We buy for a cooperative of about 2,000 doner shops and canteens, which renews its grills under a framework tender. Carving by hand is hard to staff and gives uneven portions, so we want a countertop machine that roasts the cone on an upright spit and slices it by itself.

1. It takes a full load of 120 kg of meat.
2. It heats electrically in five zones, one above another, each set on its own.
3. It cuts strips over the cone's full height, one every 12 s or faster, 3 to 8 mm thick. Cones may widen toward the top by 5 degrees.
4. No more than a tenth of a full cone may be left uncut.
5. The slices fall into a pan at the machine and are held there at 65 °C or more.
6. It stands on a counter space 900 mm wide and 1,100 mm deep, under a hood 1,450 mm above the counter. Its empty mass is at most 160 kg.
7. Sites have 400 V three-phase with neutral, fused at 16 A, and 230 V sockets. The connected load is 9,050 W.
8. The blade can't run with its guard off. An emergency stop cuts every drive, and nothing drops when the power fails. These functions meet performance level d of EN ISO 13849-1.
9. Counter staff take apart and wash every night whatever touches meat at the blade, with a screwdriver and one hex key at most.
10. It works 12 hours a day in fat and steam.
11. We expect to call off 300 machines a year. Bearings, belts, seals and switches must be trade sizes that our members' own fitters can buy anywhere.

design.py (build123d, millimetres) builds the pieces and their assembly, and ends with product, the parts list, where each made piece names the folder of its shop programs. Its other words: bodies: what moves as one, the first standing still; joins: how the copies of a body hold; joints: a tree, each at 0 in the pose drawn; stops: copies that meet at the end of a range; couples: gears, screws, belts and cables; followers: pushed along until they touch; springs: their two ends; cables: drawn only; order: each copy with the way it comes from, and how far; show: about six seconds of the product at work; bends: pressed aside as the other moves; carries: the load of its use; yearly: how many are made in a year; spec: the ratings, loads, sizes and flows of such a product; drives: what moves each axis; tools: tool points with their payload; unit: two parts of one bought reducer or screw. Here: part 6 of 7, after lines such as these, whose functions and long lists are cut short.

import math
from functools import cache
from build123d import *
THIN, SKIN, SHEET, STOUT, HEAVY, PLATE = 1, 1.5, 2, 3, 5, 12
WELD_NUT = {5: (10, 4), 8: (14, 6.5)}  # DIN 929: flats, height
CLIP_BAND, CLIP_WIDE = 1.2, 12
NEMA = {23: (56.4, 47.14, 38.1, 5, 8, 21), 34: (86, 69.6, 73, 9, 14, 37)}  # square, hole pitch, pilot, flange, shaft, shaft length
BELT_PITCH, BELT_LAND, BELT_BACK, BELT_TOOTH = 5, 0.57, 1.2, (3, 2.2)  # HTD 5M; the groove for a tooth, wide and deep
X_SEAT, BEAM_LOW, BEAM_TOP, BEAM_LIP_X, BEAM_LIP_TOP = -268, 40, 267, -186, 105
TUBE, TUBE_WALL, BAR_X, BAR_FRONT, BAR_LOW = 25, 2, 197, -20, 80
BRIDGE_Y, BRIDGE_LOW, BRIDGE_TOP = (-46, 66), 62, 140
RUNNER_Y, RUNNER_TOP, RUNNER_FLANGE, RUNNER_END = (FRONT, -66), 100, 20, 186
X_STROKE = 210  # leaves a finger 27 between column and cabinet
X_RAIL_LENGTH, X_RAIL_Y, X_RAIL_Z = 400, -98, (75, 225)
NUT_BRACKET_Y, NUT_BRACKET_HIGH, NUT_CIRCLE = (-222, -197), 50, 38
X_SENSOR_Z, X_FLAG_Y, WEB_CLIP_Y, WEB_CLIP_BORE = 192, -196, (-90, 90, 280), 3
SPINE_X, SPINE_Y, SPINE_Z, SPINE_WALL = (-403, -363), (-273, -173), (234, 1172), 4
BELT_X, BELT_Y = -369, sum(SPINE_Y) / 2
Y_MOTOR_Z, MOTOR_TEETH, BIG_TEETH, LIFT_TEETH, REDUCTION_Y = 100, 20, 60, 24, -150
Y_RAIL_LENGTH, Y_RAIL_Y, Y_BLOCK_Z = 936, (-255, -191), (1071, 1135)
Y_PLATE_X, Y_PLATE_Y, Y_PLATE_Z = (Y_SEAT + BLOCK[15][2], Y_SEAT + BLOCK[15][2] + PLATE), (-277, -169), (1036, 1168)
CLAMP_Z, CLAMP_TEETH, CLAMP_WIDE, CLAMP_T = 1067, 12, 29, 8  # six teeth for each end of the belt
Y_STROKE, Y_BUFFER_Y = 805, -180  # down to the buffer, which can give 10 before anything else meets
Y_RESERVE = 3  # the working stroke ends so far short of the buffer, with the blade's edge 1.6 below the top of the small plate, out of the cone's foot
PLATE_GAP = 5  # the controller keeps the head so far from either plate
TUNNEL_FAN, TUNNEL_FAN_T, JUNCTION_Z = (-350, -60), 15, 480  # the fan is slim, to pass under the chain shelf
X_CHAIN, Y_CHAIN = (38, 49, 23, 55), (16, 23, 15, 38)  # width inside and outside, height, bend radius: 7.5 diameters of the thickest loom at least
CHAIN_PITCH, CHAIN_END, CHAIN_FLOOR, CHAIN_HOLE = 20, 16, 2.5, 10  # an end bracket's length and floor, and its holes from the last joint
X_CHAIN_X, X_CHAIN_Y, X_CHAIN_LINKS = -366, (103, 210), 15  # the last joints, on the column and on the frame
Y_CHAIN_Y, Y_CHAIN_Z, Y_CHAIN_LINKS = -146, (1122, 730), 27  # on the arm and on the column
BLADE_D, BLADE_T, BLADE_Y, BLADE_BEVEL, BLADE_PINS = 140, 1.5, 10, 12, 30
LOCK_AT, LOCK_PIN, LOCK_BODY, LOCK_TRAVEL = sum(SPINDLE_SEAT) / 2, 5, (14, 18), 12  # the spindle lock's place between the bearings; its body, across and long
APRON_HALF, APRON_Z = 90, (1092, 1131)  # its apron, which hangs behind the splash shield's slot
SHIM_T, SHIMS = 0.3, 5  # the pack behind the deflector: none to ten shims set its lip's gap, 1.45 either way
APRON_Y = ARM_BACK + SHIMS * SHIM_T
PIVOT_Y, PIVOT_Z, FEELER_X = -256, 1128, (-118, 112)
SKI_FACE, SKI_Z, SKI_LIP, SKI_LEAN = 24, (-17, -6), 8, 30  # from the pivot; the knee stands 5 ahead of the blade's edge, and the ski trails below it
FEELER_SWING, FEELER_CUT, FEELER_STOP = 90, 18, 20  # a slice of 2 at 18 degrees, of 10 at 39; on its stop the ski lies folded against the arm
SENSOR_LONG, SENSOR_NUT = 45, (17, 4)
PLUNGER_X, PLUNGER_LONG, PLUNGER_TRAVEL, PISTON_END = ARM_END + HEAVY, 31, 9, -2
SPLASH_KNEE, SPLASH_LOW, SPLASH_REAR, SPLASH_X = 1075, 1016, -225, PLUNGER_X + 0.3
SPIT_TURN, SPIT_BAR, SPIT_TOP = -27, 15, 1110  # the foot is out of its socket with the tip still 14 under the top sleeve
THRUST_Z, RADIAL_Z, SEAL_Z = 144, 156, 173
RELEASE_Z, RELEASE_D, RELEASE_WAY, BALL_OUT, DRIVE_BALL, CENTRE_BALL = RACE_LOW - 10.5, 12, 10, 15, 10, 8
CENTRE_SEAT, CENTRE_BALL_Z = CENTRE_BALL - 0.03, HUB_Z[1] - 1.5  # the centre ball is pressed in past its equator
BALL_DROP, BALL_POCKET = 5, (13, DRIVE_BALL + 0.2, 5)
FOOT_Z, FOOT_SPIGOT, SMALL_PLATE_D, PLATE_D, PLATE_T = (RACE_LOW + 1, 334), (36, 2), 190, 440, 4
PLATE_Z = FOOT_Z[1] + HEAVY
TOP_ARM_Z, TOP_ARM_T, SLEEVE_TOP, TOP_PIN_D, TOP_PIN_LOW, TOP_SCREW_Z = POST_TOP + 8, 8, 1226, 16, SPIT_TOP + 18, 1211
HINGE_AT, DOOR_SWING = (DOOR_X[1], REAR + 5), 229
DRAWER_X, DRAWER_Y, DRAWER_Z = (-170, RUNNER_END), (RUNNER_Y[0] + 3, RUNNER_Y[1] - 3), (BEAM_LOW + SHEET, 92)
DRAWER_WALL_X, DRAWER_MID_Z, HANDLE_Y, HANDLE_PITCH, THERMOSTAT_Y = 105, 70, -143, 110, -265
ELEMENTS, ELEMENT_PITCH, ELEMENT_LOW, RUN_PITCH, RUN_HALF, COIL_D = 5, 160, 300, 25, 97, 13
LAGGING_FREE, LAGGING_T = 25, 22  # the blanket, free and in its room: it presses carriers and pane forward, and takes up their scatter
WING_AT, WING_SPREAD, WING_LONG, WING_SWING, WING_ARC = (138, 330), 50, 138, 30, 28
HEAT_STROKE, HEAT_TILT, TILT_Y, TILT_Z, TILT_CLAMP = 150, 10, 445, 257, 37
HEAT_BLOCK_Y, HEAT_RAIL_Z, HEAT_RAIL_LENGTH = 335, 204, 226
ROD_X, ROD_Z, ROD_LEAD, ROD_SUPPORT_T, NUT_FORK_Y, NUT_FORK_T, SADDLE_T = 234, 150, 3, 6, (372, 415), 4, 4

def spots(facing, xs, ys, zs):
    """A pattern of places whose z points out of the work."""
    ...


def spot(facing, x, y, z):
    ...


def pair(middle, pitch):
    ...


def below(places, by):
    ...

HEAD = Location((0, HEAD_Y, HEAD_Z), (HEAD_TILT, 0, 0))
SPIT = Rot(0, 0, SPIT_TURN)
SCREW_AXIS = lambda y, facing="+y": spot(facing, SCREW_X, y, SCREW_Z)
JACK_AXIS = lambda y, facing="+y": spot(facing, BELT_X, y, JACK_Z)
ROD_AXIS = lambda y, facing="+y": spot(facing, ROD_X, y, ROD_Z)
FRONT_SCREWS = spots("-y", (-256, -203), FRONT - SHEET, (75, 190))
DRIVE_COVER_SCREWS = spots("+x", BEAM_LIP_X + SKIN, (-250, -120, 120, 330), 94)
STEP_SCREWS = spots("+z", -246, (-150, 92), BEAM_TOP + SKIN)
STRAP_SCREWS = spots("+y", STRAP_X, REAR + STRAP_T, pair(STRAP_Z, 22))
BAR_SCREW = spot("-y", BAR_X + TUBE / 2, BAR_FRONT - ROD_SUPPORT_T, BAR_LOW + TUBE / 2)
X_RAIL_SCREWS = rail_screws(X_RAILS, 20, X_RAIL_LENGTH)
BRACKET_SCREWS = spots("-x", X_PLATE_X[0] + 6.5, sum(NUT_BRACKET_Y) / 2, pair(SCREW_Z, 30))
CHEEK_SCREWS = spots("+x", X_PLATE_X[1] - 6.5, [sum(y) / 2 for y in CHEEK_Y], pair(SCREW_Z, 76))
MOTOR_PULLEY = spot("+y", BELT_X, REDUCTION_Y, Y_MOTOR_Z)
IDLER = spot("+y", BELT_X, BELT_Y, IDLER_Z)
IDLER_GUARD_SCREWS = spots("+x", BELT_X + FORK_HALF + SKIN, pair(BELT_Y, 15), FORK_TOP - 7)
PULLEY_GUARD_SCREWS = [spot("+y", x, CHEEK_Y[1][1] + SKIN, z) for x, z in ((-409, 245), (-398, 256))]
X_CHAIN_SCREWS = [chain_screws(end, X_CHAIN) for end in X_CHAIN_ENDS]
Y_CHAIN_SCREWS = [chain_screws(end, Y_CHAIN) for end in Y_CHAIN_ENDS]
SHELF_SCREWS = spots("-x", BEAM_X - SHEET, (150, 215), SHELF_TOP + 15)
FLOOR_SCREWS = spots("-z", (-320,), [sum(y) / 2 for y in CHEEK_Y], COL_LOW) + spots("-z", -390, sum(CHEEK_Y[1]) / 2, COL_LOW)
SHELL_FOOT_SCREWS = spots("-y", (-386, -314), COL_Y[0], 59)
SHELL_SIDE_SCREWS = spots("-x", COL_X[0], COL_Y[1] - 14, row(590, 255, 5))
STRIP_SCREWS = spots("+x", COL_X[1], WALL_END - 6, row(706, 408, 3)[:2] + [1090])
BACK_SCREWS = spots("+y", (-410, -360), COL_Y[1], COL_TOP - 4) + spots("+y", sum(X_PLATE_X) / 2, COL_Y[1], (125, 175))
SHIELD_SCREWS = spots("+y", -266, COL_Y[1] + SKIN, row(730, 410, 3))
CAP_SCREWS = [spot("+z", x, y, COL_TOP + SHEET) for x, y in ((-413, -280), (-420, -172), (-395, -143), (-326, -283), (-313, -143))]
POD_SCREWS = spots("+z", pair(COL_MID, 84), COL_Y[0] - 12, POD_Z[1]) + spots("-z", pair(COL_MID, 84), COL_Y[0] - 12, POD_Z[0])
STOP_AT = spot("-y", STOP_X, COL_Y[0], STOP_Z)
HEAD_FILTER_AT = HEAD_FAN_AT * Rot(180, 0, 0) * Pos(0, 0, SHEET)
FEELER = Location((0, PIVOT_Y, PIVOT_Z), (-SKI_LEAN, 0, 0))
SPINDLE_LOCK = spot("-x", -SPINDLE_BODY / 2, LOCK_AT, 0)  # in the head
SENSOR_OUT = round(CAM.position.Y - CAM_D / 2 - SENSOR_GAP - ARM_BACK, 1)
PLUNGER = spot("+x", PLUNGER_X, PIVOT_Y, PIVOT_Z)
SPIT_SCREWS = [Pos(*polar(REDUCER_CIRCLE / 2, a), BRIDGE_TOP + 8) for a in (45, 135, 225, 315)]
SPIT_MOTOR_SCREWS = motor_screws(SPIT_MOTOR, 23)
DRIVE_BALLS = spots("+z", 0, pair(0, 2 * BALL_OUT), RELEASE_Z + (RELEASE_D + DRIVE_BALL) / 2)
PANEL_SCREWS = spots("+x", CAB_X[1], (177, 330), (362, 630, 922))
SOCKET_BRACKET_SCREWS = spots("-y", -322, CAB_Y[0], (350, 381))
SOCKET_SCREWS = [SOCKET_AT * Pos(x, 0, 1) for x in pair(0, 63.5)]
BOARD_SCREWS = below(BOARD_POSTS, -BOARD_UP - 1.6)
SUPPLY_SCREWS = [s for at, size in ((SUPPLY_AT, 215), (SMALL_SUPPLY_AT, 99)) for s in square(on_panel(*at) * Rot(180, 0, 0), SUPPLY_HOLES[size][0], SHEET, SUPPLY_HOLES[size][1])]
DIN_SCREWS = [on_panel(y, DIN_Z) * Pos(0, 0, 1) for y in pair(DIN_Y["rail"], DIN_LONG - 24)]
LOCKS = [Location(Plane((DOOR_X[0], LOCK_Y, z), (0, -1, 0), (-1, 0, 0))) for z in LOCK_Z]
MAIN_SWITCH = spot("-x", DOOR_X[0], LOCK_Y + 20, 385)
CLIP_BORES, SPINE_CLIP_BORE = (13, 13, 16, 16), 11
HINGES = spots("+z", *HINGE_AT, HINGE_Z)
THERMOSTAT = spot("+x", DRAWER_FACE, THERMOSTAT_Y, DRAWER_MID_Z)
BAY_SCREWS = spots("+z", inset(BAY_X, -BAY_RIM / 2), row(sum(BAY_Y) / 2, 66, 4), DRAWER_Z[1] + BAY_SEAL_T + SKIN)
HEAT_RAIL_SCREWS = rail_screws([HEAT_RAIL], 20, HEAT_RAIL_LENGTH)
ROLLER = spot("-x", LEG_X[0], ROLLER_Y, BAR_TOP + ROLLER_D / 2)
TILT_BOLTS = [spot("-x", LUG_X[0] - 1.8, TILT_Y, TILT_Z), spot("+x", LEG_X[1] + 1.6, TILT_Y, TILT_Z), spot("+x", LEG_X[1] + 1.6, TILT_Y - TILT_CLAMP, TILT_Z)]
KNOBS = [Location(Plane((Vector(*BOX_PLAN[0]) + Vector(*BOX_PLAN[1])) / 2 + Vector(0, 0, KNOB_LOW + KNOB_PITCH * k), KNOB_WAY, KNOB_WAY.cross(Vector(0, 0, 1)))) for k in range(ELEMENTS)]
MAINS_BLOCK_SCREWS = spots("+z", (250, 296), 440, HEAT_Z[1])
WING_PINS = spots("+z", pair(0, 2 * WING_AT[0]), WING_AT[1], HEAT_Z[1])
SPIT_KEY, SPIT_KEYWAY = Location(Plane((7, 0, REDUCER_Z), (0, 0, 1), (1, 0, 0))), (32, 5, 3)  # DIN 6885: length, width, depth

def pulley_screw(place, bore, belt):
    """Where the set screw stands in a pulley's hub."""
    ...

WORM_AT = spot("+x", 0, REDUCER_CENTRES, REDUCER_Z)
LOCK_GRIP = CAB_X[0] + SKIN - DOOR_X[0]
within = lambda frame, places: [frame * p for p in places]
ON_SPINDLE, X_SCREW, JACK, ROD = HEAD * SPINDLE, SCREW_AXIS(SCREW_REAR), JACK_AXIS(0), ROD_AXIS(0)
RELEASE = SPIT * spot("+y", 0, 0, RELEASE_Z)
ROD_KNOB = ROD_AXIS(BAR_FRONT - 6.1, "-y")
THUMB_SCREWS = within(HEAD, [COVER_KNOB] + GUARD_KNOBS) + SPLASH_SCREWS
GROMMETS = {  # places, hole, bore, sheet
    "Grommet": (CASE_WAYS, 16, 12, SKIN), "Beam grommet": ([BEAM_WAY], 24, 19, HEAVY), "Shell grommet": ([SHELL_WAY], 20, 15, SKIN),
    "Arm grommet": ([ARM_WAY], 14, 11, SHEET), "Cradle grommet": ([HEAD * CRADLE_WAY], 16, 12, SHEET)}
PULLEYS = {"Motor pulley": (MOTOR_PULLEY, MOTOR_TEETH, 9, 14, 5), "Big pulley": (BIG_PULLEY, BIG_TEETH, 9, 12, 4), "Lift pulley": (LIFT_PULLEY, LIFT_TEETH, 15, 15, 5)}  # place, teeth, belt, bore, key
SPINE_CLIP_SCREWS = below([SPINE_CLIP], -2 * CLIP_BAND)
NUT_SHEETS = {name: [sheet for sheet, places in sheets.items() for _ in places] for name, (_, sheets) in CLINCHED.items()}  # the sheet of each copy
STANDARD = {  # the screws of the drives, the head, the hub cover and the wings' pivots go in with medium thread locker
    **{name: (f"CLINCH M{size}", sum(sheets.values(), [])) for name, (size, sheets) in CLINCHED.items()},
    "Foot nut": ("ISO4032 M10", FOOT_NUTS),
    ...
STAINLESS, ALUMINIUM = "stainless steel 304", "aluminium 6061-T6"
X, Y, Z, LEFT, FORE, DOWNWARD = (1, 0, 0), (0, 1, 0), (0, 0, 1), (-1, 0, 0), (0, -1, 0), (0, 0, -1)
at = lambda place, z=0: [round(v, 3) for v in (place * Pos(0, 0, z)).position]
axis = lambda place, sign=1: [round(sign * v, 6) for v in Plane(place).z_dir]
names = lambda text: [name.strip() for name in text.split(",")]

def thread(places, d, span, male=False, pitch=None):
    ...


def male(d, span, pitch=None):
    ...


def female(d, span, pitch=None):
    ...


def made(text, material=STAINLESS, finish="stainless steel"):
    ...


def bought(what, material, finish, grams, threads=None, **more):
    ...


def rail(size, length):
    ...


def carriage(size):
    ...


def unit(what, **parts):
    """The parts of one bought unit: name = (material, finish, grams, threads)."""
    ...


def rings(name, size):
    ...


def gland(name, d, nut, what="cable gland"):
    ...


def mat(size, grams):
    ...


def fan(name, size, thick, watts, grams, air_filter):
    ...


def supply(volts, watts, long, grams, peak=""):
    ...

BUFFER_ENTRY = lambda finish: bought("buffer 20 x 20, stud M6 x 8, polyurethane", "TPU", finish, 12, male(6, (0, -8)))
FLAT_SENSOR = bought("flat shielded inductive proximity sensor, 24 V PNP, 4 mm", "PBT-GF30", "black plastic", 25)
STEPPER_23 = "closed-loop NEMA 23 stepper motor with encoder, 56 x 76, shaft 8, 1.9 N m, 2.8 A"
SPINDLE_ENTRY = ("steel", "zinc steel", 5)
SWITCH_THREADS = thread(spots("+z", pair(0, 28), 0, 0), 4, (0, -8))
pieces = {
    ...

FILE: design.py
    **made("Feeler cam", "stainless steel 430"),
    **made("Drawer gasket", "rubber EPDM", "black rubber"),
    **made("Main board", "FR4", "green plastic"),
    **made("Deflector, Chain shelf, Inner spacer, Deflector shim"),
    **{name: {"bought": code, "finish": "blackened steel" if name == "Hood screw" else "stainless steel"} for name, (code, _) in STANDARD.items()},
    **rings("Floating", "6000"), **rings("Fixed", "6001"), **rings("Jack", "6001"), **rings("Spindle", "6001"), **rings("Spit", "6203"),
    "Left foot": bought("levelling foot 32, M10 x 28, stainless", STAINLESS, "stainless steel", 70, male(10, (12, BEAM_LOW - 0.5))),
    "Middle foot": bought("levelling foot 50, M10 x 40, polyamide base", "PA6 and steel", "black plastic", 55, male(10, (22, BRIDGE_LOW - 0.5))),
    "Right foot": bought("levelling foot 50, M10 x 58, polyamide base", "PA6 and steel", "black plastic", 65, male(10, (22, BAR_LOW - 0.5))),
    "Earth stud": bought("equipotential bonding stud 6 mm, M5, DIN 42801", "brass", "nickel", 8, male(5, (0, -5))),
    **{name: bought(f"hexagon weld nut DIN 929 M{d}, stainless", STAINLESS, "stainless steel", grams, female(d, (0, WELD_NUT[d][1]))) for name, d, grams in (("Earth nut", 5, 2), ("Saddle nut", 8, 6))},
    **{name: bought(f"silicone grommet, hole {hole}, bore {bore}, panel {t}", "silicone", "black rubber", round(hole / 14, 1)) for name, (_, hole, bore, t) in GROMMETS.items()},
    **{name: bought(f"nylon P-clip for a bundle of {bore}, {CLIP_WIDE} wide", "PA6", "black plastic", round(bore / 9, 1)) for name, bore in (("Spine clip", SPINE_CLIP_BORE), ("Door clip", CLIP_BORES[0]), ("Loom clip", CLIP_BORES[2]), ("Web clip", WEB_CLIP_BORE))},
    "Earth disc": bought("earth marking washer 5.2 x 24", "PVC", "yellow plastic", 0.3),
    "X rail": rail(20, X_RAIL_LENGTH), "Y rail": rail(15, Y_RAIL_LENGTH), "Heater rail": rail(20, HEAT_RAIL_LENGTH),
    "X block": carriage(20), "Y block": carriage(15), "Heater block": carriage(20),
    "X buffer": BUFFER_ENTRY("black plastic"), "Y buffer": BUFFER_ENTRY("yellow plastic"), "Heater buffer": BUFFER_ENTRY("black plastic"),
    "X sensor": FLAT_SENSOR, "Y sensor": FLAT_SENSOR, "Junction": bought("junction box with 30 keyed plug-in terminals, 24 V 4 A", "PBT-GF30", "black plastic", 90),
    "Screw circlip": bought("retaining ring for a 10 shaft, DIN 471", "spring steel", "blackened steel", 0.4),
    "Spindle circlip": bought("retaining ring for a 12 shaft, DIN 471", "spring steel", "blackened steel", 0.5),
    "Bore circlip": bought("retaining ring for a 28 bore, DIN 472", "spring steel", "blackened steel", 1.8),
    **unit("rolled ball screw 1605 with flanged nut, 300 of thread, ends machined", Ball_screw=("bearing steel", "bright steel", 481, male(12, (22, 36), 1)), Ball_nut=("bearing steel", "grey steel", 220)),
    "Coupling": bought("jaw coupling 25 x 25 with clamp hubs, bores 8 and 10, 5 N m", "aluminium", "aluminium", 28),
    **unit(STEPPER_23, X_motor=("laminated steel", "black paint", 1100), X_motor_shaft=("stainless steel 303", "ground steel", 16)),
    **unit(STEPPER_23 + ", D shaft", Spit_motor=("laminated steel", "black paint", 1100), Spit_motor_shaft=("stainless steel 303", "ground steel", 16)),
    **unit("NEMA 34 stepper motor with 24 V spring-applied brake of 4 N m, 86 x 80, keyed shaft 14, 4.5 N m, 5.5 A", Y_motor=("laminated steel", "black paint", 2850), Y_motor_shaft=("stainless steel 303", "ground steel", 70)),
    **unit("brushless motor 57 x 66 with Hall sensors, 48 V 125 W, 3000 rpm, 0.4 N m, 3.5 A", Blade_motor=("laminated steel", "black paint", 760), Blade_motor_shaft=("stainless steel 303", "ground steel", 16)),
    **{name: bought(f"timing pulley HTD 5M, {teeth} teeth, {belt} mm belt, bore {bore}, keyway, {'two' if teeth < BIG_TEETH else 'no'} flanges", "aluminium 6061", "aluminium", round(teeth ** 2 * belt / 150), thread([pulley_screw(Location(), bore, belt)], 5, (1, -5)))
       for name, (_, teeth, belt, bore, _) in PULLEYS.items()},
    "Idler": bought("toothed idler HTD 5M, 24 teeth, 15 mm belt, on two ball bearings, bore 10", "aluminium 6061", "aluminium", 60),
    "Wave washer": bought("wave spring washer for a 28 bearing bore, 22.5 x 27.5 x 0.3, 2.5 high", "spring steel", "blackened steel", 0.5, flexible=True),
    "Lift key": bought("parallel key DIN6885 A 5 x 5 x 20", "steel C45", "bright steel", 3.7),
    "Big pulley key": bought("parallel key DIN6885 A 4 x 4 x 16", "steel C45", "bright steel", 1.9),
    "Spit key": bought("parallel key DIN6885 A 5 x 5 x 32", "steel C45", "bright steel", 6),
    **unit("incremental kit encoder, 1000 lines, bore 8 with clamp hub, 5 V", Encoder=("PBT-GF30", "black plastic", 14), Code_wheel=("aluminium", "aluminium", 5)),
    "Reduction belt": bought("timing belt HTD 5M, 9 wide, endless, 425 long", "rubber", "black rubber", 15, flexible=True),
    "Lift belt": bought("timing belt HTD 5M, 15 wide, open, 1940 long, polyurethane with steel cords", "rubber", "black rubber", 115, flexible=True),
    "Dark strip": bought("strip brush, 863 long, black nylon bristles 68 high on a flanged back", "PA6", "black plastic", 110, flexible=True),
    **fan("Tunnel", 80, TUNNEL_FAN_T, 2, 60, mat("110 x 93", 4)),
    **fan("Head", 40, 10, 1, 14, bought("fan filter for a 40 mm fan, 44 x 44 x 7, with a washable G3 mat under a snap-on cover", "ABS", "black plastic", 7)),
    **fan("Door", 120, 25, 4, 160, mat("120 x 115", 6)),
    **unit("touchscreen panel 3.5 inch with panel clips, 24 V 5 W, RS-485", Screen_case=("PC-ABS", "#cfcbc8 plastic", 220), Screen_face=("PET", "#4a4a4c plastic", 15), Screen_glass=("glass", "#a9b0b4 plastic", 25)),
    "Keypad": bought("self-adhesive membrane keypad, six keys with lamps, 14-way tail", "PET", "#b9bac2 plastic", 9),
    "Stop plate": bought("legend plate 42 x 52 for a 22 mm stop button", "ABS", "yellow plastic", 2),
    **unit("emergency stop button 22 mm, 40 mm head, twist release, 2 NC, 3 A", Stop_body=("PA6", "black plastic", 14, male(22, (0, -10), 1.5)), Stop_head=("PA6", "red plastic", 14)),
    "Stop nut": bought("fixing ring M22x1.5", "PA6", "grey plastic", 4, female(22, (0, 6), 1.5)),
    "Stop contacts": bought("snap-on contact block, 2 NC, 3 A", "PA6", "grey plastic", 28),
    "Spindle seal": bought("rotary shaft seal 16 x 30 x 7, FKM", "rubber FKM", "black rubber", 5),
    "Spit seal": bought("rotary shaft seal 25 x 40 x 7, FKM", "rubber FKM", "black rubber", 8),
    "Feeler sensor": bought("analogue inductive sensor M12x1, range 6 mm, 24 V, 0 to 10 V", "brass", "nickel", 28, male(12, (SENSOR_OUT - SENSOR_LONG, SENSOR_OUT), 1)),
    "Sensor nut": bought("hex lock nut M12x1, 17 across flats, 4 high, stainless", STAINLESS, "stainless steel", 4, female(12, (0, SENSOR_NUT[1]), 1)),
    "Guard sensor": bought("inductive safety sensor M12x1, range 6 mm, 24 V, two self-testing outputs, PL d", "brass", "nickel", 28, male(12, (SENSOR_OUT - SENSOR_LONG, SENSOR_OUT), 1)),
    "Feeler ball": bought("ball stud DIN 71803 B 13 x 5, stainless 304", STAINLESS, "stainless steel", 15),
    **unit(f"spring bolt M10, hardened pin {LOCK_PIN}, stroke {LOCK_TRAVEL}, retracted at rest, stainless", Spindle_lock=(STAINLESS, "stainless steel", 18, male(10, (0, -10))), Spindle_lock_pin=("stainless steel 420", "stainless steel", 14)),
    **{f"{axis} chain": bought(f"plastic drag chain {chain[0]} wide inside, R{chain[3]}, {links} links of {CHAIN_PITCH}, with its moving end bracket", "PA6-GF30", "black plastic", round(chain[0] / 6))
       for axis, chain, links in (("X", X_CHAIN, X_CHAIN_LINKS), ("Y", Y_CHAIN, Y_CHAIN_LINKS))},
    **{f"{axis} chain anchor": bought(f"fixed end bracket with tie-wrap teeth for a drag chain {chain[0]} wide inside", "PA6-GF30", "black plastic", round(chain[0] / 6)) for axis, chain in (("X", X_CHAIN), ("Y", Y_CHAIN))},
    "Trunking": bought("self-adhesive mini trunking 32 x 12.5 with lid, 57 long", "PVC", "white plastic", 7),
    "Guard sleeve": bought("stainless spacer sleeve 4.2 x 6 x 2", STAINLESS, "stainless steel", 0.2),
    "Ball knob": bought("ball knob DIN 319 C25, M6, black", "bakelite", "black plastic", 10, female(6, (0, 10))),
    **unit("worm gear reducer size 30, 50:1, hollow shaft 14, NEMA 23 input, 17 N m",
           Reducer=("aluminium A380", "aluminium", 800, thread(below(SPIT_SCREWS, 8 + STOUT), 6, (0, -11)) + thread(below(SPIT_MOTOR_SCREWS, NEMA[23][3]), 5, (0, -9))),
           Worm_wheel=("phosphor bronze", "bronze", 280), Worm=("case-hardening steel 16MnCr5", "ground steel", 120)),
    **unit("axial ball bearing 51103", Thrust_seat=("bearing steel 100Cr6", "ground steel", 13), Thrust_race=("bearing steel 100Cr6", "ground steel", 13)),
    "Shaft end washer": bought("large washer ISO 7093 M6, 6.4 x 18 x 1.6", STAINLESS, "stainless steel", 2.8),
    "Hub pin": bought("slotted spring pin ISO 8752 6 x 40, stainless", "stainless spring steel 301", "stainless steel", 5.3),
    "Knob pin": bought("slotted spring pin ISO 8752 3 x 16, stainless", "stainless spring steel 301", "stainless steel", 0.6),
    "Release ring": {"bought": "ORING 9x1.5"},
    "Top bush": bought("lead-free bronze plain bush 10 x 12 x 12", "phosphor bronze", "bronze", 3.5),
    "Wing screw": bought("spade-head wing screw M8 x 25, stainless", STAINLESS, "stainless steel", 28, male(8, (0, 25))),
    **gland("Cabinet gland", 16, 2.8), **gland("Drawer gland", 16, 2.8), **gland("Heater gland", 25, 3.5), **gland("Blanking plug", 25, 3.5, "domed blanking plug"),
    "Socket": bought("D-sub 37 panel socket with its keyed plug, 5 A a pin", "steel", "nickel", 40),
    "Earth lug": bought("insulated ring lug 5.3 for 2.5 mm2 wire", "copper", "blue plastic", 1.2),
    "Lock washer": bought("spring lock washer M5, DIN 127 B, 5.1 x 9.2 x 1.2", "spring steel", "zinc steel", 0.4),
    "Stepper driver": bought("stepper driver with alarm output, closed or open loop by a switch, 48 V, 6 A", "aluminium", "black paint", 280),
    "Blade driver": bought("brushless motor driver with alarm output, 48 V, 10 A", "aluminium", "black paint", 280),
    "Door seal": bought("self-adhesive EPDM sponge strip 10 x 16, 2070 long", "foam", "black rubber", 45),
    "Drive supply": supply(48, 350, 215, 760, ", twice that for 5 s"), "Control supply": supply(24, 50, 99, 230),
    "DIN rail": bought("DIN rail 35 x 7.5, 220 long", "galvanised steel DX51D", "zinc steel", 70),
    "Breaker": bought("two-pole circuit breaker C6, 230 V 6 A", "PA6", "white plastic", 210),
    "Contactor": bought("contactor 9 A, coil 24 V with suppressor, mirror contact", "PA6", "grey plastic", 330),
    "Safety relay": bought("safety relay, two channels, monitored manual start, 3 NO and 1 NC, 24 V 2 W, 6 A", "PA6", "yellow plastic", 190),
    "Terminal row": bought("ten rail terminal blocks 2.5 mm2, two of them earthed, 24 A", "PA6", "grey plastic", 90),
    **unit("weld-on lift-off hinge 10 x 50, stainless", Hinge_foot=(STAINLESS, "stainless steel", 20), Hinge_head=(STAINLESS, "stainless steel", 13)),
    **unit("quarter-turn cam lock 19 x 14.5", Lock_barrel=("zinc", "chrome", 18, male(19, (0, -14), 1)), Lock_plug=("zinc", "chrome", 14, female(5, (-LOCK_GRIP - 1.8, -LOCK_GRIP + 6)))),
    "Lock cam": bought("straight cam 35 for an 8 mm square", "steel", "zinc steel", 9),
    "Lock nut ring": bought("hex lock nut M19x1, 22 across flats, 2.5 high", "steel", "zinc steel", 3, female(19, (0, 2.5), 1)),
    **unit("rotary main switch 16 A, 2-pole, plate 48 x 48, single hole", Main_switch=("PA6", "grey plastic", 70, male(22, (0, -12), 1)), Main_switch_spindle=SPINDLE_ENTRY),
    "Main switch knob": bought("push-on switch knob 34 for a 6 mm D spindle", "PA6", "black plastic", 8),
    "Main switch nut": bought("hex lock nut M22x1, 26 across flats, 2.5 high", "PA6", "black plastic", 2, female(22, (0, 2.5), 1)),
    "Drawer handle": bought("bridge handle, 110 centres, M6 inserts", "PA6-GF30", "black plastic", 55, thread(spots("-z", pair(0, HANDLE_PITCH), 0, 0), 6, (0, -10))),
    **unit("capillary thermostat 30-90 C, 16 A", Thermostat=("steel", "zinc steel", 70, SWITCH_THREADS), Thermostat_spindle=SPINDLE_ENTRY),
    "Thermostat knob": bought("push-on thermostat knob 42 for a 6 mm D spindle", "PA6", "black plastic", 16),
    "Thermostat bulb": bought("thermostat bulb 6 x 45 with its M10x1 gland", "copper", "copper", 15, male(10, (0, -8), 1)),  # on the thermostat's capillary tube
    "Limiter": bought("capillary safety cut-out 130 C, two-pole, 16 A, reset by hand, trips if its tube breaks", "steel", "zinc steel", 70, SWITCH_THREADS),
    "Limiter bulb": bought("bulb 6 x 75 of the safety cut-out, stainless", STAINLESS, "stainless steel", 10),
    "Bulb clip": bought("spring clip for a 6 bulb on an 8.5 tube, stainless", "stainless spring steel 301", "stainless steel", 1, flexible=True),
    "Capillary gland": bought("capillary gland M10x1 with its packing", "brass", "brass", 9, male(10, (0, -8), 1)),
    "Bulb nut": bought("hex lock nut M10x1, brass", "brass", "brass", 2, female(10, (0, 3), 1)),
    "Bulb seal": bought("EPDM sealing washer 10.2 x 16 x 1.8", "rubber EPDM", "black rubber", 0.3),
    "Element seal": bought("EPDM sealing washer 14.2 x 19 x 1.8", "rubber EPDM", "black rubber", 0.3),
    "Bath element": bought("tubular heating element 230 V 650 W, water, U 40 x 240, M14", "stainless steel 316", "stainless steel", 190, thread([Pos(x, 0, 0) for x in pair(0, 40)], 14, (0, 12), True, 1.5)),
    "Element nut": bought("hex lock nut M14x1.5", "brass", "brass", 5, female(14, (0, 4), 1.5)),
    "Plug": bought("earthed mains plug CEE 7/7, 16 A", "PVC", "#cfd0d6 plastic", 45),
    **unit("stud-type track roller 19 x 8, M6, stainless", Roller_stud=(STAINLESS, "stainless steel", 8, male(6, (0, -8))), Roller=(STAINLESS, "stainless steel", 12)),
    **unit("lead screw Tr12x3 with machined end and flanged bronze nut", Rod=(STAINLESS, "stainless steel", 360), Rod_nut=("phosphor bronze", "stainless steel", 38)),
    "Rod bush": bought("sintered bronze flanged bush 8 x 12 x 7", "sintered bronze", "bronze", 4),
    "Pivot sleeve": bought("bronze spacer sleeve 8.2 x 12 x 5.5", "phosphor bronze", "bronze", 3),
    **unit("torque-limiting seven-lobe hand knob 50, bore 8, set to 0.15 N m both ways", Rod_knob=("bakelite", "black plastic", 35), Rod_knob_hub=("steel", "blackened steel", 30)),
    "Wing sleeve": bought("bronze spacer sleeve 5.2 x 8 x 2.5", "phosphor bronze", "bronze", 0.6),
    "Pane gasket": bought("glass-fibre stove tape 6 x 3, 2070 long, good to 550 C, with its high-temperature cement", "glass fibre", "#8a8a88 paint", 16),  # drawn as it sits, squeezed to 2
    "Pane": bought("glass-ceramic pane 244 x 800 x 4, ground edges", "glass", "clear", 1950),
    **unit("radiant heating element 230 V 1600 W in a ceramic fibre carrier 244 x 160", Element_carrier=("ceramic", "#1c1514 paint", 420), Element_coil=("resistance wire", "#e01418 paint", 90)),
    "Lagging": bought(f"needled ceramic fibre blanket 241 x 796 x {LAGGING_FREE}, 128 kg/m3, good to 1200 C", "ceramic fibre felt", "white paint", 620),
    "Terminal": bought("porcelain terminal block, 2-pole, 20 A", "ceramic", "white paint", 18),
    **unit("energy regulator 230 V 13 A, two-pole, 40 x 46 x 32", Heat_switch=("bakelite", "grey plastic", 45, SWITCH_THREADS), Heat_spindle=SPINDLE_ENTRY),
    "Heat knob": bought("push-on switch knob 56 for a 6 mm D spindle", "PA6", "#2a2b2e plastic", 24),
    "Mains block": bought("mains terminal block, 5-pole with earth, 400 V 32 A", "PA6", "grey plastic", 70, thread(below(MAINS_BLOCK_SCREWS, SHEET), 4, (0, -10))),
}
for name, (code, _) in STANDARD.items():  # self-clinching nuts, studs and standoffs are of the grade sold for stainless sheet, which is harder than the 304 they go into
    if code.split()[0] in ("CLINCH", "STUD", "STANDOFF"):
        pieces[name]["material"] = "hardened stainless steel"
for name, threads in {  # the threads that made pieces hold by
    "Thumb screw": male(5, (-1.3, -7)), "Wing pin": male(5, (-1.3, -5)),
    "Plunger sleeve": male(16, (-1.6, -6), 1), "Arm end": thread([PLUNGER], 16, (0, -HEAVY), pitch=1),
    "Blade screw": male(6, (-1.6, -8.7)), "Spindle": thread([Pos(0, 0, BLADE_Y + BLADE_T - 0.2)], 6, (0, -11)),
}.items():
    pieces[name]["threads"] = threads

COPIES = {name: len(places) for name, (_, places) in STANDARD.items()} | {name: count for count, text in {
    2: """Foot plate, Door clip, Contactor, Bulb clip, Bulb seal, Bulb nut, Element seal, Guard sleeve, Hanger, Wing sleeve, X rail, X buffer, Fixed inner ring, Fixed outer ring, Coupling, Jack inner ring, Jack outer ring, Y rail, Y sensor, Pod cheek,
        Spindle inner ring, Spindle outer ring, Hinge foot, Hinge head, Lock barrel, Lock plug, Lock cam, Lock nut ring, Plug, Element nut, Heater buffer, Wing pin""",
    3: "Left foot, Feeler pin, Web clip, Loom clip, Saddle nut, Stepper driver", 4: "X block, Y block, Earth lug, Lock washer, Sensor nut",
    ELEMENTS: "Grommet, Element carrier, Element coil, Terminal, Heat switch, Heat spindle, Heat knob"}.items() for name in names(text)} | {"Thumb screw": len(THUMB_SCREWS), "Deflector shim": SHIMS}


def each(text):
    """All copies of the pieces named; a name with its number stands for that copy."""
    return [copy for name in names(text) for copy in ([name] if name[0] == "@" or name[-1].isdigit() else [f"{name}-{k + 1}" for k in range(COPIES.get(name, 1))])]


def joined(how, *lines):
    """Each line joins its first piece to the others."""
    return [[each(line)[0], other, how] for line in lines for other in each(line)[1:]]


def put(text, way=None, travel=60):
    return [{"put": each(text), **({"from": list(way), "travel": travel} if way else {})}]


def moved(text, *moves):
    return [{"put": each(text), "path": [list(m) for m in moves]}]


def sprung(text, how="opened"):
    return [{"put": each(text), "in_place": how}]


def screwed(text, which=None):
    """One step for each direction in which the fasteners point; which: some of them, by number or by place."""
    steps = []
    for name in names(text):
        ways, (code, places) = {}, STANDARD[name]
        for k in [k if isinstance(k, int) else places.index(k) for k in which or range(len(places))]:
            ways.setdefault(tuple(axis(places[k])), []).append(f"{name}-{k + 1}")
        steps += [{"put": copies, "from": list(way), "travel": 35} for way, copies in ways.items()]
    return steps


def group(name, *steps):
    return [{"group": name, "steps": sum(steps, [])}]


def nutted(sheet, way=None, travel=60):
    """A sheet gets its self-clinching nuts before it goes in."""
    steps = put(sheet)
    for nut, sheets in NUT_SHEETS.items():
        if sheet in sheets:
            steps += screwed(nut, [k for k, other in enumerate(sheets) if other == sheet])
    return group(f"{sheet.lower()} with nuts", steps) + put(f"@{sheet.lower()} with nuts", way, travel) if way else steps


def hinge(name, on, place, span=None, **more):
    return {"name": name, "type": "hinge", "on": on, "moves": name, "at": at(place), "axis": axis(place), **({"range": list(span)} if span else {}), **more}


def slide(name, on, place, span, **more):
    return hinge(name, on, place, span, **more) | {"type": "slide"}


def stop(joint, value, text):
    return {"joint": joint, "at": value, "between": each(text)}


bodies = {name: each(text) if text else [] for name, text in {
    "frame": "",
    "column": """X plate, X block, X block screw, X flag, X flag nut, Nut bracket, Bracket screw, Ball nut, Ball nut screw, Cheek, Rear cheek, Y motor, Y motor screw,
        Y motor washer, Jack outer ring, Wave washer, Encoder, Encoder screw, Reduction belt, Lift belt, Spine, Spine back, Spine top, Spine screw, Idler fork, Idler pin, Tension screw, Tension nut,
        Idler guard, Pulley guard, Pulley guard screw, Spine clip, Shell grommet, Y rail, Y rail screw, Y sensor, Y sensor screw, Junction, Junction screw,
        Y buffer, Column floor, Column shell, Shell screw, Slot strip, Column back, Back screw, Dark strip, Clip stud-5, Clip stud-6, Clip stud-7, Clip nut-5, Clip nut-6, Clip nut-7, Fat shield, Column cap,
        Cap bolt, Tunnel, Tunnel lid, Tunnel lid screw, Tunnel filter, Tunnel fan, Tunnel fan screw, Pod, Pod cheek, Pod bracket, Screen case, Screen face,
        Screen glass, Keypad, Stop plate, Stop body, Stop nut, Stop contacts, Trunking, X chain, Chain post, Y chain anchor, Chain screw-1, Chain screw-2, Chain screw-7, Chain screw-8, Loom clip-3, Clip stud-8, Clip nut-8""",
    "stop button": "Stop head",
    "ball screw": "Ball screw, Floating inner ring, Screw circlip, Fixed inner ring, Spacer-1, Lock nut, Coupling-1, X motor shaft",
    "lift rotor": "Y motor shaft, Motor pulley, Pulley screw-1",
    "jackshaft": "Jackshaft, Big pulley, Lift pulley, Pulley screw-2, Pulley screw-3, Lift key, Big pulley key, Jack inner ring, Code wheel",
    "idler": "Idler",
    "arm": """Y plate, Y block, Y block screw, Clamp block, Clamp plate, Clamp screw, Arm root, Arm screw, Arm floor, Arm front, Arm back, Arm top, Arm tip, Arm end, Cradle,
        Cradle end, Blade back, Head filter, Head fan, Head fan screw, Spindle housing, Housing screw, Spindle outer ring, Outer spacer, Bore circlip, Spindle seal, Blade motor,
        Blade motor screw, Motor cover, Cover end, Cover screw, Guard, Guard screw, Guard sleeve, Thumb screw, Splash shield, Feeler pin, Feeler spring, Feeler sensor, Sensor nut,
        Plunger sleeve, Plunger spring, Arm grommet, Cradle grommet, Deflector, Deflector shim, Guard sensor, Spindle lock, Y chain, Chain screw-5, Chain screw-6""",
    "spindle lock": "Spindle lock pin",
    "blade": "Spindle, Spindle inner ring, Inner spacer, Spindle circlip, Coupling-2, Blade motor shaft, Blade flange, Blade pin, Flange screw, Blade, Blade screw",
    "feeler": "Feeler, Feeler cam, Feeler ball",
    "plunger": "Plunger pin, Ball knob",
    "spit": """Spit shaft, Worm wheel, Spit key, Thrust race, Thrust spacer, Spit inner ring, Shaft end washer, Shaft end screw, Hub, Hub pin, Centre ball, Hub cover, Hub screw""",
    "skewer": "Spit foot, Small plate, Spit bar, Spit tip",
    "worm": "Worm, Spit motor shaft",
    "release": "Release shaft, Release ring",
    "ball 1": "Drive ball-1", "ball 2": "Drive ball-2",
    "plate": "Meat plate",
    "top pin": "Top pin, Top bush",
    "door": "Door, Door seal, Bond stud-1, Earth lug-2, Lock washer-2, Bond nut-2, Clip stud-2, Door clip-2, Clip nut-2, Hinge head, Door fan, Door fan screw, Door filter, Vent hood, Vent screw, Lock barrel, Lock nut ring, Main switch, Main switch nut",
    **{f"lock {k}": f"Lock plug-{k}, Lock cam-{k}, Cam screw-{k}" for k in (1, 2)},
    "main switch": "Main switch knob, Main switch spindle",
    "drawer": """Drawer, Drawer wall, Drawer gasket, Drawer lid, Drawer front, Drawer screw, Drawer handle, Handle screw, Thermostat, Thermostat screw, Thermostat bulb, Bulb seal, Bulb nut, Bath element, Element seal, Element nut,
        Limiter, Limiter bulb, Bulb clip, Capillary gland, Drawer gland, Drawer gland nut, Bond stud-2, Earth lug-3, Lock washer-3, Bond nut-3""",
    "thermostat": "Thermostat knob, Thermostat spindle",
    "heater slide": "Heater slide, Heater block, Heater block screw, Heater lug, Heater tube, Heater leg, Roller hood, Hood screw, Nut fork, Roller stud, Roller nut, Rod nut, Rod nut screw",
    "roller": "Roller",
    "rod": "Rod, Rod knob hub, Knob pin",
    "rod knob": "Rod knob",
    "heater": """Saddle, Saddle nut, Tilt bolt, Tilt washer, Pivot sleeve, Heater case, Heater lid, Heater roof, Pane handle, Hanger, Hanger screw, Tray stud, Grommet, Pane, Pane gasket, Element carrier, Element coil, Lagging, Element tray, Tray nut,
        Terminal, Terminal screw, Heater back, Heater back screw, Switch box, Box lid, Box roof, Heat switch, Switch screw, Mains block, Mains block screw,
        Heater gland, Heater gland nut, Blanking plug, Blanking plug nut, Wing pin, Wing sleeve, Wing pivot, Wing clamp, Bond stud-3, Earth lug-4, Lock washer-4, Bond nut-4""",
    "left wing": "Left wing", "right wing": "Right wing",
    **{f"heat knob {k + 1}": f"Heat knob-{k + 1}, Heat spindle-{k + 1}" for k in range(ELEMENTS)},
}.items()}
for copies in bodies.values():
    copies += [copy for nut, sheets in NUT_SHEETS.items() for copy, sheet in zip(each(nut), sheets) if f"{sheet}-1" in copies]

joins = [
    *joined("weld", "Beam, Bulkhead, Bridge, Cross tube, Outrigger, Rear outrigger, Runner, Rear runner, Post", "Bridge, Bridge end, Foot plate-1", "Side bar, Bridge end, Bar cap, Rod support, Cross tube",
            "Cross tube, Foot plate-2, Tray rest, Earth nut", "Post, Post cap, Post strap", "Spine, Spine back, Spine top", "Column back, Tunnel", "Column shell, Pod bracket", "Pod, Pod cheek",
            "Arm floor, Arm root, Arm front, Arm back, Arm end", "Arm top, Feeler pin-3", "Arm back, Feeler pin-1, Feeler pin-2, Sensor nut-2, Sensor nut-4", "Feeler, Feeler cam, Feeler ball", "Arm front, Arm top, Arm tip, Arm root, Arm end, Cradle", "Arm back, Arm top, Arm tip, Arm root, Arm end, Cradle",
            "Cradle, Cradle end, Blade back", "Motor cover, Cover end", "Spit bar, Spit foot, Spit tip", "Spit foot, Small plate", "Top arm, Top sleeve", "Cabinet, Cabinet roof, Cabinet floor, Hinge foot",
            "Door, Hinge head", "Front rim, Right rim, Left rim", "Bath, Rim catch, Front rim, Right rim", "Rear tray, Tray collar", "Drawer, Drawer wall", "Heater lug, Heater slide, Heater tube",
            "Heater leg, Heater tube, Nut fork, Roller hood", "Heater case, Heater lid, Heater roof, Pane handle", "Heater lid, Pane handle, Hanger", "Saddle, Heater lid, Saddle nut", "Switch box, Box lid, Box roof"),
    *joined("press", "Ball screw, Floating inner ring", "Rear cheek, Jack outer ring-2", "Jackshaft, Jack inner ring", "Idler fork, Idler pin",
            "Spindle, Spindle inner ring", "Spindle housing, Spindle seal", "Blade flange, Blade pin", "Spit shaft, Spit inner ring, Thrust race", "Spit housing, Spit outer ring, Spit seal",
            "Hub, Hub pin, Centre ball", "Tunnel, Clip stud-8, Chain post", "Rod, Knob pin", "Rod support, Rod bush", "Top pin, Top bush", "Post cap, Top arm dowel", "Column back, Clip stud-5, Clip stud-6, Clip stud-7",
            "Panel, Board post, Panel post", "Heater case, Tray stud, Bond stud-3", "Door, Bond stud-1, Clip stud-2", "Cabinet, Clip stud-1, Clip stud-3, Clip stud-4", "Drawer, Bond stud-2",
            *[f"{sheet}, {copy}" for nut, sheets in NUT_SHEETS.items() for copy, sheet in zip(each(nut), sheets)],
            "Main switch knob, Main switch spindle", "Thermostat knob, Thermostat spindle", *[f"Heat knob-{k + 1}, Heat spindle-{k + 1}" for k in range(ELEMENTS)]),
    *joined("clamp", "Coupling-1, Ball screw, X motor shaft", "Coupling-2, Spindle, Blade motor shaft", "Code wheel, Jackshaft", "Bath element, Bulb clip", "Limiter bulb, Bulb clip"),
    *joined("snap", "DIN rail, Breaker, Contactor, Safety relay, Terminal row", "Stop body, Stop contacts", "Screen case, Pod", "Feeler pin-3, Feeler spring"),
    *joined("glue", "Door, Door seal", "Column shell, Keypad", "X plate, Trunking", "Screen case, Screen face, Screen glass"),
    *joined("glue", "Pane, Pane gasket"),  # high-temperature cement; the tray nuts then clamp the tape between pane and case, through the blanket
    *joined("glue", "Spindle, Inner spacer"),  # retaining compound; a pin through the lock's holes keeps them in line while it cures
    *joined("rests", "Deep pan, Bath", "Strainer, Deep pan", "Lid, Deep pan", "Rear tray, Bath, Tray rest", "Hub cover, Hub"),
]

LIFT_RATIO = 360 / (LIFT_TEETH * BELT_PITCH)
PLATE_OFF = {"spit": -SPIT_TURN, "plate": PLATE_D / 2 + 15}

# Each stroke runs out of the cone's foot beside the plate, and leaves no ledge. The large plate carries the cone until it has set, and is drawn out before the feeler reaches its rim.
# Over the small plate each stroke ends 1.5 higher for each 1 of radius: the feeler folds back on that slope, and 3 of 117 litres stay on the spit.
SKI_KNEE = (FEELER * Pos(0, SKI_FACE, SKI_Z[1])).position
LOW_POINTS = [(0, SKI_KNEE.Y, PIVOT_Z - math.hypot(SKI_FACE, SKI_Z[0])), (0, APRON_Y + SKIN, APRON_Z[0]), (SPLASH_X, SPLASH_REAR, SPLASH_LOW)]  # how far in and down the feeler, the apron and the splash shield reach
RIM_COLUMN = math.floor(-SKI_KNEE.Y - PLATE_D / 2 - PLATE_GAP)  # so far in, the whole head passes the large plate


def arm_limit(column, radius=PLATE_D / 2, top=PLATE_Z + PLATE_T):
    """The controller's lowest arm: short of the buffer, and what is over the plate, or near its rim, stays clear above it."""
    return max([Y_RESERVE - Y_STROKE] + [math.ceil(top + PLATE_GAP - z) for x, y, z in LOW_POINTS if math.hypot(x, y + column) < radius + PLATE_GAP])

joints = [
    slide("column", "frame", SCREW_AXIS(NUT_BRACKET_Y[1]), (0, X_STROKE)),
    hinge("ball screw", "frame", X_SCREW),
    slide("arm", "column", Pos(Y_PLATE_X[0], BELT_Y, CLAMP_Z), (-Y_STROKE, SPINE_Z[1] - Y_PLATE_Z[1])),  # at work, as far as arm_limit
    hinge("jackshaft", "column", JACK_AXIS(BELT_Y)),
    hinge("lift rotor", "column", MOTOR_PULLEY),
    hinge("idler", "column", IDLER),
    slide("stop button", "column", STOP_AT, (-5, 0), holds_by=each("Stop head, Stop body")),
    hinge("blade", "arm", ON_SPINDLE),
    slide("spindle lock", "arm", HEAD * SPINDLE_LOCK, (-LOCK_TRAVEL, 0), holds_by=each("Spindle lock pin, Spindle lock")),  # holds the spindle for the blade screw
    hinge("feeler", "arm", PLUNGER, (-FEELER_SWING, 0)),  # follows the cone's taper; the motor housing stands fast in the arm
    slide("plunger", "arm", PLUNGER, (0, PLUNGER_TRAVEL)),
    hinge("spit", "frame", Pos(0, 0, RADIAL_Z)),
    hinge("worm", "frame", WORM_AT),
    hinge("release", "spit", RELEASE, holds_by=each("Release ring, Hub")),
    *[slide(f"ball {k + 1}", "spit", place, (-BALL_DROP, 0)) for k, place in enumerate(within(SPIT, DRIVE_BALLS))],
    hinge("skewer", "spit", Pos(0, 0, CENTRE_BALL_Z), lifts_off=True, after={"release": -90}, holds_by=each("Drive ball-1, Spit foot")),
    slide("plate", "skewer", SPIT * spot("-y", 0, 0, PLATE_Z), (0, PLATE_OFF["plate"]), comes_out=True, after={"spit": PLATE_OFF["spit"]}),
    slide("top pin", "frame", Pos(0, 0, TOP_SCREW_Z), (0, SLEEVE_TOP - TOP_PIN_LOW + 2), comes_out=True, holds_by=each("Wing screw, Top pin")),
    hinge("door", "frame", HINGES[0], (-DOOR_SWING, 0), lifts_off=True, after={"lock 1": 90, "lock 2": 90}),
    *[hinge(f"lock {k + 1}", "door", place, (0, 90)) for k, place in enumerate(LOCKS)],
    hinge("main switch", "door", MAIN_SWITCH, (0, 90)),
    slide("drawer", "frame", spot("+x", RUNNER_END, sum(RUNNER_Y) / 2, DRAWER_MID_Z), (0, DRAWER_X[1] - DRAWER_X[0] + 4), comes_out=True),
    hinge("thermostat", "drawer", THERMOSTAT, (-270, 0)),
    slide("heater slide", "frame", ROD_AXIS(NUT_FORK_Y[0]), (-HEAT_STROKE, 0), after=PLATE_OFF),  # with the large plate on, the pane handle meets its rim at 91 and the knob slips; the rest is for the small plate
    hinge("rod", "frame", ROD),
    hinge("rod knob", "rod", ROD_KNOB, holds_by=each("Rod knob, Rod knob hub")),
    hinge("roller", "heater slide", ROLLER),
    hinge("heater", "heater slide", TILT_BOLTS[1], (-HEAT_TILT, 0), holds_by=each("Tilt washer-3, Heater leg"), after={"left wing": 10}),
    hinge("left wing", "heater", WING_PINS[0], (-5, WING_SWING - 5), holds_by=each("Wing clamp-1, Left wing")),
    hinge("right wing", "heater", WING_PINS[1], (5 - WING_SWING, 5), holds_by=each("Wing clamp-2, Right wing")),
    *[hinge(f"heat knob {k + 1}", "heater", place, (-300, 0)) for k, place in enumerate(KNOBS)],
]

SPINDLE_WAY, SPINDLE_BACK, HEAD_UP = axis(ON_SPINDLE), axis(ON_SPINDLE, -1), axis(HEAD)
order = sum([
    put("Beam"), put("Bulkhead", FORE), put("Bridge, Cross tube", X), nutted("Runner", X), nutted("Rear runner", X), put("Bridge end", X), put("Side bar", X), put("Bar cap", Y), put("Rod support", FORE), screwed("Bath screw", [BAR_SCREW]),
    put("Foot plate, Outrigger, Rear outrigger", DOWNWARD), put("Tray rest", FORE), put("Post", Z), put("Post cap", Z), screwed("Top arm dowel"), put("Post strap", Y), put("Earth nut", FORE),
    *[group(f"foot {k + 1}", put(foot), put(f"Foot nut-{k + 1}", Z, 70)) + put(f"@foot {k + 1}", DOWNWARD, 80) for k, foot in enumerate(each("Left foot, Middle foot, Right foot"))],
    put("Earth disc", FORE), put("Earth stud", FORE), put("Beam grommet", LEFT, 20),
    # spit drive
    group("reducer", put("Reducer, Worm wheel, Worm"), put("Spit motor, Spit motor shaft", LEFT), screwed("Spit motor screw")),
    put("@reducer", DOWNWARD, 100), put("Spit housing", Z), screwed("Spit housing screw"),
    group("spit shaft", put("Spit shaft"), put("Spit inner ring, Spit outer ring", DOWNWARD, 110), put("Thrust spacer", DOWNWARD, 110), put("Thrust seat, Thrust race", DOWNWARD, 110), put("Spit key", axis(SPIT * SPIT_KEY))),
    put("@spit shaft", Z, 130), put("Shaft end washer", DOWNWARD), screwed("Shaft end screw"), put("Spit seal", Z),
    group("release", put("Release shaft"), sprung("Release ring")),
    group("hub", put("Hub"), put("Centre ball", Z), *[moved(f"Drive ball-{k}", (0, 0, -(RELEASE_D + DRIVE_BALL) / 2), axis(RELEASE, way)) for k, way in ((1, -30), (2, 30))], put("@release", axis(RELEASE))),  # upside down
    put("@hub", Z), put("Hub pin", axis(RELEASE)),
    # X axis
    put("X rail", LEFT), screwed("X rail screw", X_RAIL_SCREWS), put("X block-2, X block-4", FORE, 180), put("X block-1, X block-3", FORE, 100), put("X buffer, X sensor, Web clip", LEFT), screwed("X sensor screw"), screwed("Web clip screw", (0, 1, 2)),
    put("Floating pedestal", X, 10), screwed("Pedestal screw", (0, 1)),
    group("flag", put("X flag"), put("X flag nut", LEFT)),
    group("X plate", put("X plate"), put("Nut bracket", X), screwed("Bracket screw", BRACKET_SCREWS), put("Y buffer", Z), put("@flag", X)), put("@X plate", LEFT, 110), screwed("X block screw"), put("Trunking", LEFT),
    group("ball screw", put("Ball screw, Ball nut"), put("Floating inner ring, Floating outer ring", FORE), sprung("Screw circlip")), put("@ball screw", Y, 680), screwed("Ball nut screw"),
    put("Fixed pedestal", Y, 360), screwed("Pedestal screw", (2, 3)), put("Fixed inner ring-1, Fixed outer ring-1", Y, 360), put("Fixed inner ring-2, Fixed outer ring-2", Y, 360),
    put("Retainer", Y, 340), screwed("Retainer screw"), put("Spacer-1", Y, 340), screwed("Lock nut", (0,)), screwed("Lock nut", (1,)), put("Coupling-1", Y, 320),
    put("Motor pedestal", Y, 300), screwed("Pedestal screw", (4, 5)), put("X motor, X motor shaft", Y, 300), screwed("X motor screw"),
    # Y axis
    group("cheek", put("Cheek"), put("Wave washer", Y), put("Jack inner ring-1, Jack outer ring-1", Y)), group("rear cheek", put("Rear cheek"), put("Jack inner ring-2, Jack outer ring-2", FORE)),
    put("@rear cheek", LEFT), screwed("Bracket screw", CHEEK_SCREWS[2:]),
    group("lift motor", put("Y motor, Y motor shaft"), put("Motor pulley", Y), screwed("Pulley screw", (0,))), put("@lift motor", FORE, 180), screwed("Y motor screw, Y motor washer"), screwed("Tension nut", (1, 2, 3, 4)),
    group("jackshaft", put("Jackshaft"), put("Lift key", X), put("Lift pulley", Y, 110), screwed("Pulley screw", (2,))), put("@jackshaft", FORE, 180),
    put("Big pulley key", X, 10), put("Big pulley", Y), screwed("Pulley screw", (1,)), sprung("Reduction belt", "wound"),  # with the motor raised in its slots
    put("@cheek", FORE), screwed("Bracket screw", CHEEK_SCREWS[:2]), put("Encoder, Code wheel", FORE), screwed("Encoder screw"),
    group("idler", put("Idler fork"), put("Idler", DOWNWARD), screwed("Idler pin"), put("Idler guard", X), screwed("Pulley guard screw", IDLER_GUARD_SCREWS)),
    group("Y plate", put("Y plate"), put("Clamp block", LEFT), put("Clamp plate", LEFT), screwed("Clamp screw")),
    group("spine", nutted("Spine"), put("Spine back", LEFT), put("Spine top", Z), put("Y rail", X), screwed("Y rail screw"), put("Y block-2, Y block-4", DOWNWARD, 950), put("Y block-1, Y block-3", DOWNWARD, 900),
          put("Y sensor", FORE), put("Junction, Spine clip", LEFT), screwed("Y sensor screw, Junction screw"), screwed("Pulley guard screw", SPINE_CLIP_SCREWS),
          put("@idler", X, 100), put("Tension nut-1", X), screwed("Tension screw"), put("@Y plate", X), screwed("Y block screw")),
    put("@spine", Z, 140), screwed("Spine screw"), sprung("Lift belt", "threaded"), put("Pulley guard", Z), screwed("Pulley guard screw", PULLEY_GUARD_SCREWS),
    # arm and head
    group("spindle", put("Spindle"), put("Spindle inner ring-2, Spindle outer ring-2", SPINDLE_BACK), put("Inner spacer", SPINDLE_BACK), put("Outer spacer", SPINDLE_BACK),
          put("Spindle inner ring-1, Spindle outer ring-1", SPINDLE_BACK), sprung("Spindle circlip")),
    group("blade drive", put("Spindle housing"), put("@spindle", SPINDLE_WAY), sprung("Bore circlip"), put("Spindle seal", SPINDLE_WAY), put("Coupling-2", SPINDLE_BACK),
          put("Blade motor, Blade motor shaft", SPINDLE_BACK), screwed("Blade motor screw")),
    group("blade flange", put("Blade flange"), screwed("Blade pin")),
    group("motor cover", put("Motor cover"), put("Cover end", SPINDLE_BACK)),
    group("cradle", nutted("Cradle"), nutted("Blade back", SPINDLE_WAY), nutted("Cradle end", SPINDLE_BACK)),
    group("arm back", nutted("Arm back"), put("Sensor nut-2, Sensor nut-4", FORE)),
    group("arm", nutted("Arm floor"), put("Arm front", Z), put("@arm back", Z), put("Arm root", LEFT), put("Arm end", X), put("Arm top, Arm tip", Z), put("@cradle", HEAD_UP, 100),
          put("Feeler pin-1, Feeler pin-2", X, 20), put("Feeler pin-3", DOWNWARD), put("Feeler sensor, Guard sensor", Y), put("Sensor nut-1, Sensor nut-3", Y),
          put("Arm grommet", Y, 20), put("Cradle grommet", HEAD_UP, 20), put("Head fan", HEAD_UP), put("Head filter", axis(HEAD * HEAD_FILTER_AT), 20), screwed("Head fan screw"),
          moved("@blade drive", axis(ON_SPINDLE, -13), axis(HEAD, 44), axis(ON_SPINDLE, -20), axis(HEAD, 90)), screwed("Housing screw", (0, 1, 2, 3))),
    group("plunger", put("Plunger sleeve"), put("Plunger spring", LEFT), put("Plunger pin", LEFT), put("Ball knob", X)),
    put("@arm", X, 100), screwed("Arm screw"), put("Y chain, Y chain anchor", X, 40), screwed("Chain screw", sum(Y_CHAIN_SCREWS, [])),
    # column covers
    nutted("Column floor", FORE, 180), screwed("Back screw", FLOOR_SCREWS),
    group("column back", nutted("Column back"), nutted("Tunnel", Y), put("Clip stud-5, Clip stud-6, Clip stud-7", Y, 20), put("Dark strip", FORE), screwed("Clip nut", (4, 5, 6)),
          put("Chain post", Z, 20), put("X chain", Y), screwed("Chain screw", X_CHAIN_SCREWS[0]), put("Clip stud-8", Z, 20), moved("Loom clip-3", (0, 0, -15), (60, 0, 0)), screwed("Clip nut", (7,)),
          put("Tunnel filter", Z, 30), put("Tunnel fan", Z, 30), screwed("Tunnel fan screw"), put("Tunnel lid", LEFT), screwed("Tunnel lid screw")),
    put("@column back", Y, 100), screwed("Back screw", BACK_SCREWS), nutted("Chain shelf", Y, 100), screwed("Web clip screw", SHELF_SCREWS), put("X chain anchor", Z), screwed("Chain screw", X_CHAIN_SCREWS[1]),
    group("pod", put("Pod"), put("Pod cheek-1", LEFT), put("Pod cheek-2", X), put("Screen case, Screen face, Screen glass", FORE)),
    group("shell", put("Column shell"), nutted("Pod bracket", FORE), put("Keypad, Stop plate, Shell grommet", FORE), nutted("Slot strip", LEFT, 30), screwed("Shell screw", STRIP_SCREWS), put("Stop body, Stop head", FORE), put("Stop nut", Y), put("Stop contacts", Y)),
    put("@shell", FORE, 180), screwed("Shell screw", SHELL_FOOT_SCREWS + SHELL_SIDE_SCREWS), put("@pod", FORE), screwed("Shell screw", POD_SCREWS), put("Column cap", Z), screwed("Back screw", CAP_SCREWS), screwed("Cap bolt"),
    # cabinet
    group("cabinet", nutted("Cabinet"), put("Clip stud-1, Clip stud-3, Clip stud-4", Y, 20), put("Cabinet roof", Z), put("Cabinet floor", DOWNWARD), put("Cabinet gland", Y), put("Cabinet gland nut", FORE),
          put("Door clip-1, Loom clip-1, Loom clip-2", FORE), screwed("Clip nut", (0, 2, 3))),
    moved("@cabinet", (0, 0, 4), (-260, 0, 0)), screwed("Cabinet screw", (0, 1, 2)), moved("Cabinet screw-4, Cabinet screw-5", (0, 0, 20), (-150, 0, 0)), screwed("Cabinet screw", STRAP_SCREWS),
    group("panel", nutted("Panel"), put("Board post", X), put("Panel post", LEFT), put("Main board, Stepper driver, Blade driver, Drive supply, Control supply, DIN rail", LEFT),
          screwed("Board screw", BOARD_SCREWS), screwed("Driver screw"), screwed("Supply screw", SUPPLY_SCREWS + DIN_SCREWS), put("Breaker, Contactor, Safety relay, Terminal row", LEFT)),
    put("@panel", LEFT, 200), screwed("Panel screw", PANEL_SCREWS), screwed("Bond screw"), put("Earth lug-1", Y), put("Lock washer-1", Y), screwed("Bond nut", (0,)),
    group("socket", nutted("Socket bracket"), put("Socket", LEFT), screwed("Board screw", SOCKET_SCREWS), screwed("Socket nut")), moved("@socket", (0, 20, 0), (-120, 0, 0)), screwed("Supply screw", SOCKET_BRACKET_SCREWS),
    group("door", nutted("Door"), put("Bond stud-1, Clip stud-2", LEFT), put("Earth lug-2, Door clip-2", X), put("Lock washer-2", X), screwed("Bond nut, Clip nut", (1,)),
          put("Door fan", X), screwed("Door fan screw"), put("Door filter", LEFT), put("Vent hood", LEFT), screwed("Vent screw"),
          *[put(f"Lock barrel-{k}, Lock plug-{k}", LEFT) for k in (1, 2)], put("Lock nut ring", X), put("Lock cam", X), screwed("Cam screw"),
          put("Main switch, Main switch spindle", LEFT), put("Main switch nut", X), put("Main switch knob", LEFT)),
    moved("@door", (0, 12, 0), (-80, 0, 0)), put("Hinge foot-1, Hinge head-1", Y), put("Hinge foot-2, Hinge head-2", Y),
    sprung("Door seal", "threaded"),  # laid in from the roll with the door open, once the hinges are welded
    # heater carriage
    put("Heater rail", X, 20), screwed("X rail screw", HEAT_RAIL_SCREWS), put("Heater block", Y, 120), put("Heater buffer", X, 20), put("Rod bush", Y), put("Rod, Rod nut", Y), put("Rod knob, Rod knob hub", FORE), put("Knob pin", X),
    group("heater slide", put("Heater lug"), put("Heater slide", DOWNWARD), put("Heater tube", X), put("Heater leg", X), put("Nut fork", X), put("Roller hood", LEFT), put("Roller stud, Roller", LEFT), screwed("Roller nut, Hood screw")),
    put("@heater slide", Y, 140), screwed("Heater block screw, Rod nut screw"),
    # covers, trays and drawer
    put("Front plate", FORE), screwed("Panel screw", FRONT_SCREWS), moved("Drive cover", (40, 0, 0), (0, 0, 300)), screwed("Drive cover screw", DRIVE_COVER_SCREWS),
    group("bath", put("Bath"), put("Rim catch", FORE), put("Front rim", Z), put("Right rim", Z), put("Left rim", Z)), put("@bath", Z, 120), put("Bath screw-1, Bath screw-2, Bath screw-3", Z, 160), put("Deep pan", Z, 160), put("Strainer", Z, 160), put("Lid", Z),
    group("rear tray", put("Rear tray"), put("Tray collar", Z)), put("@rear tray", Z, 160), group("hub cover", put("Hub cover"), screwed("Hub screw")), put("@hub cover", Z, 130),
    moved("Step cover", (0, 0, 11), (75, 0, 0), (0, 0, 300)), screwed("Drive cover screw", STEP_SCREWS),
    put("Fat shield", Y, 90), screwed("Shell screw", SHIELD_SCREWS),
    group("drawer", nutted("Drawer"), nutted("Drawer wall", Z), put("Drawer front", X), screwed("Drawer screw", (0, 1)),
          put("Drawer handle", X), moved("Handle screw", (-25, 0, 0), (0, 0, 60)),  # a ball-end driver reaches them through the bay's opening
          put("Bond stud-2", DOWNWARD, 20), put("Earth lug-3", Z), put("Lock washer-3", Z), screwed("Bond nut", (2,)), put("Element seal", LEFT, 20), moved("Bulb seal", (25, 0, 0), (0, 0, 60)),
          moved("Bath element", (-26.5, 0, 0), (0, 0, 60)), moved("Element nut", (30, 0, 0), (0, 0, 60)), moved("Thermostat bulb", (58, 0, 0), (0, 0, 60)), moved("Capillary gland", (25, 0, 0), (0, 0, 60)), put("Bulb nut", LEFT, 70),
          put("Limiter bulb", Z), sprung("Bulb clip"), moved("Limiter", (0, 0, 8), (0, -8, 0), (0, 0, 60)),
          moved("Thermostat, Thermostat spindle", (-31, 0, 0), (0, 0, 60)), screwed("Thermostat screw"), put("Thermostat knob", X), put("Drawer gland", Z), put("Drawer gland nut", DOWNWARD),
          put("Drawer gasket", Z), put("Drawer lid", Z), screwed("Drawer screw", BAY_SCREWS)),
    put("@drawer", X, 400), put("Plug-1", X), put("Plug-2", Y),
    # heater
    group("switch box", nutted("Switch box"), put("Box lid", DOWNWARD), put("Box roof", Z), *[moved(f"Heat switch-{k + 1}, Heat spindle-{k + 1}", axis(knob, -30), (0, 140, 0)) for k, knob in enumerate(KNOBS)],
          screwed("Switch screw"), put("Heat knob", axis(KNOBS[0])), moved("Mains block", (-12, 0, 0), (0, 60, 0)), screwed("Mains block screw"), put("Blanking plug", DOWNWARD), put("Blanking plug nut", Z)),
    group("heater back", put("Heater back"), put("Heater gland", Y), put("Heater gland nut", FORE)),
    group("elements", nutted("Element tray"), put("Terminal", Y), screwed("Terminal screw"), put("Lagging", FORE),
          *[put(f"Element carrier-{k + 1}, Element coil-{k + 1}", FORE, 70) for k in range(ELEMENTS)], put("Pane", FORE), put("Pane gasket", FORE)),
    group("saddle", put("Saddle"), put("Saddle nut-1", X), put("Saddle nut-2, Saddle nut-3", LEFT)),
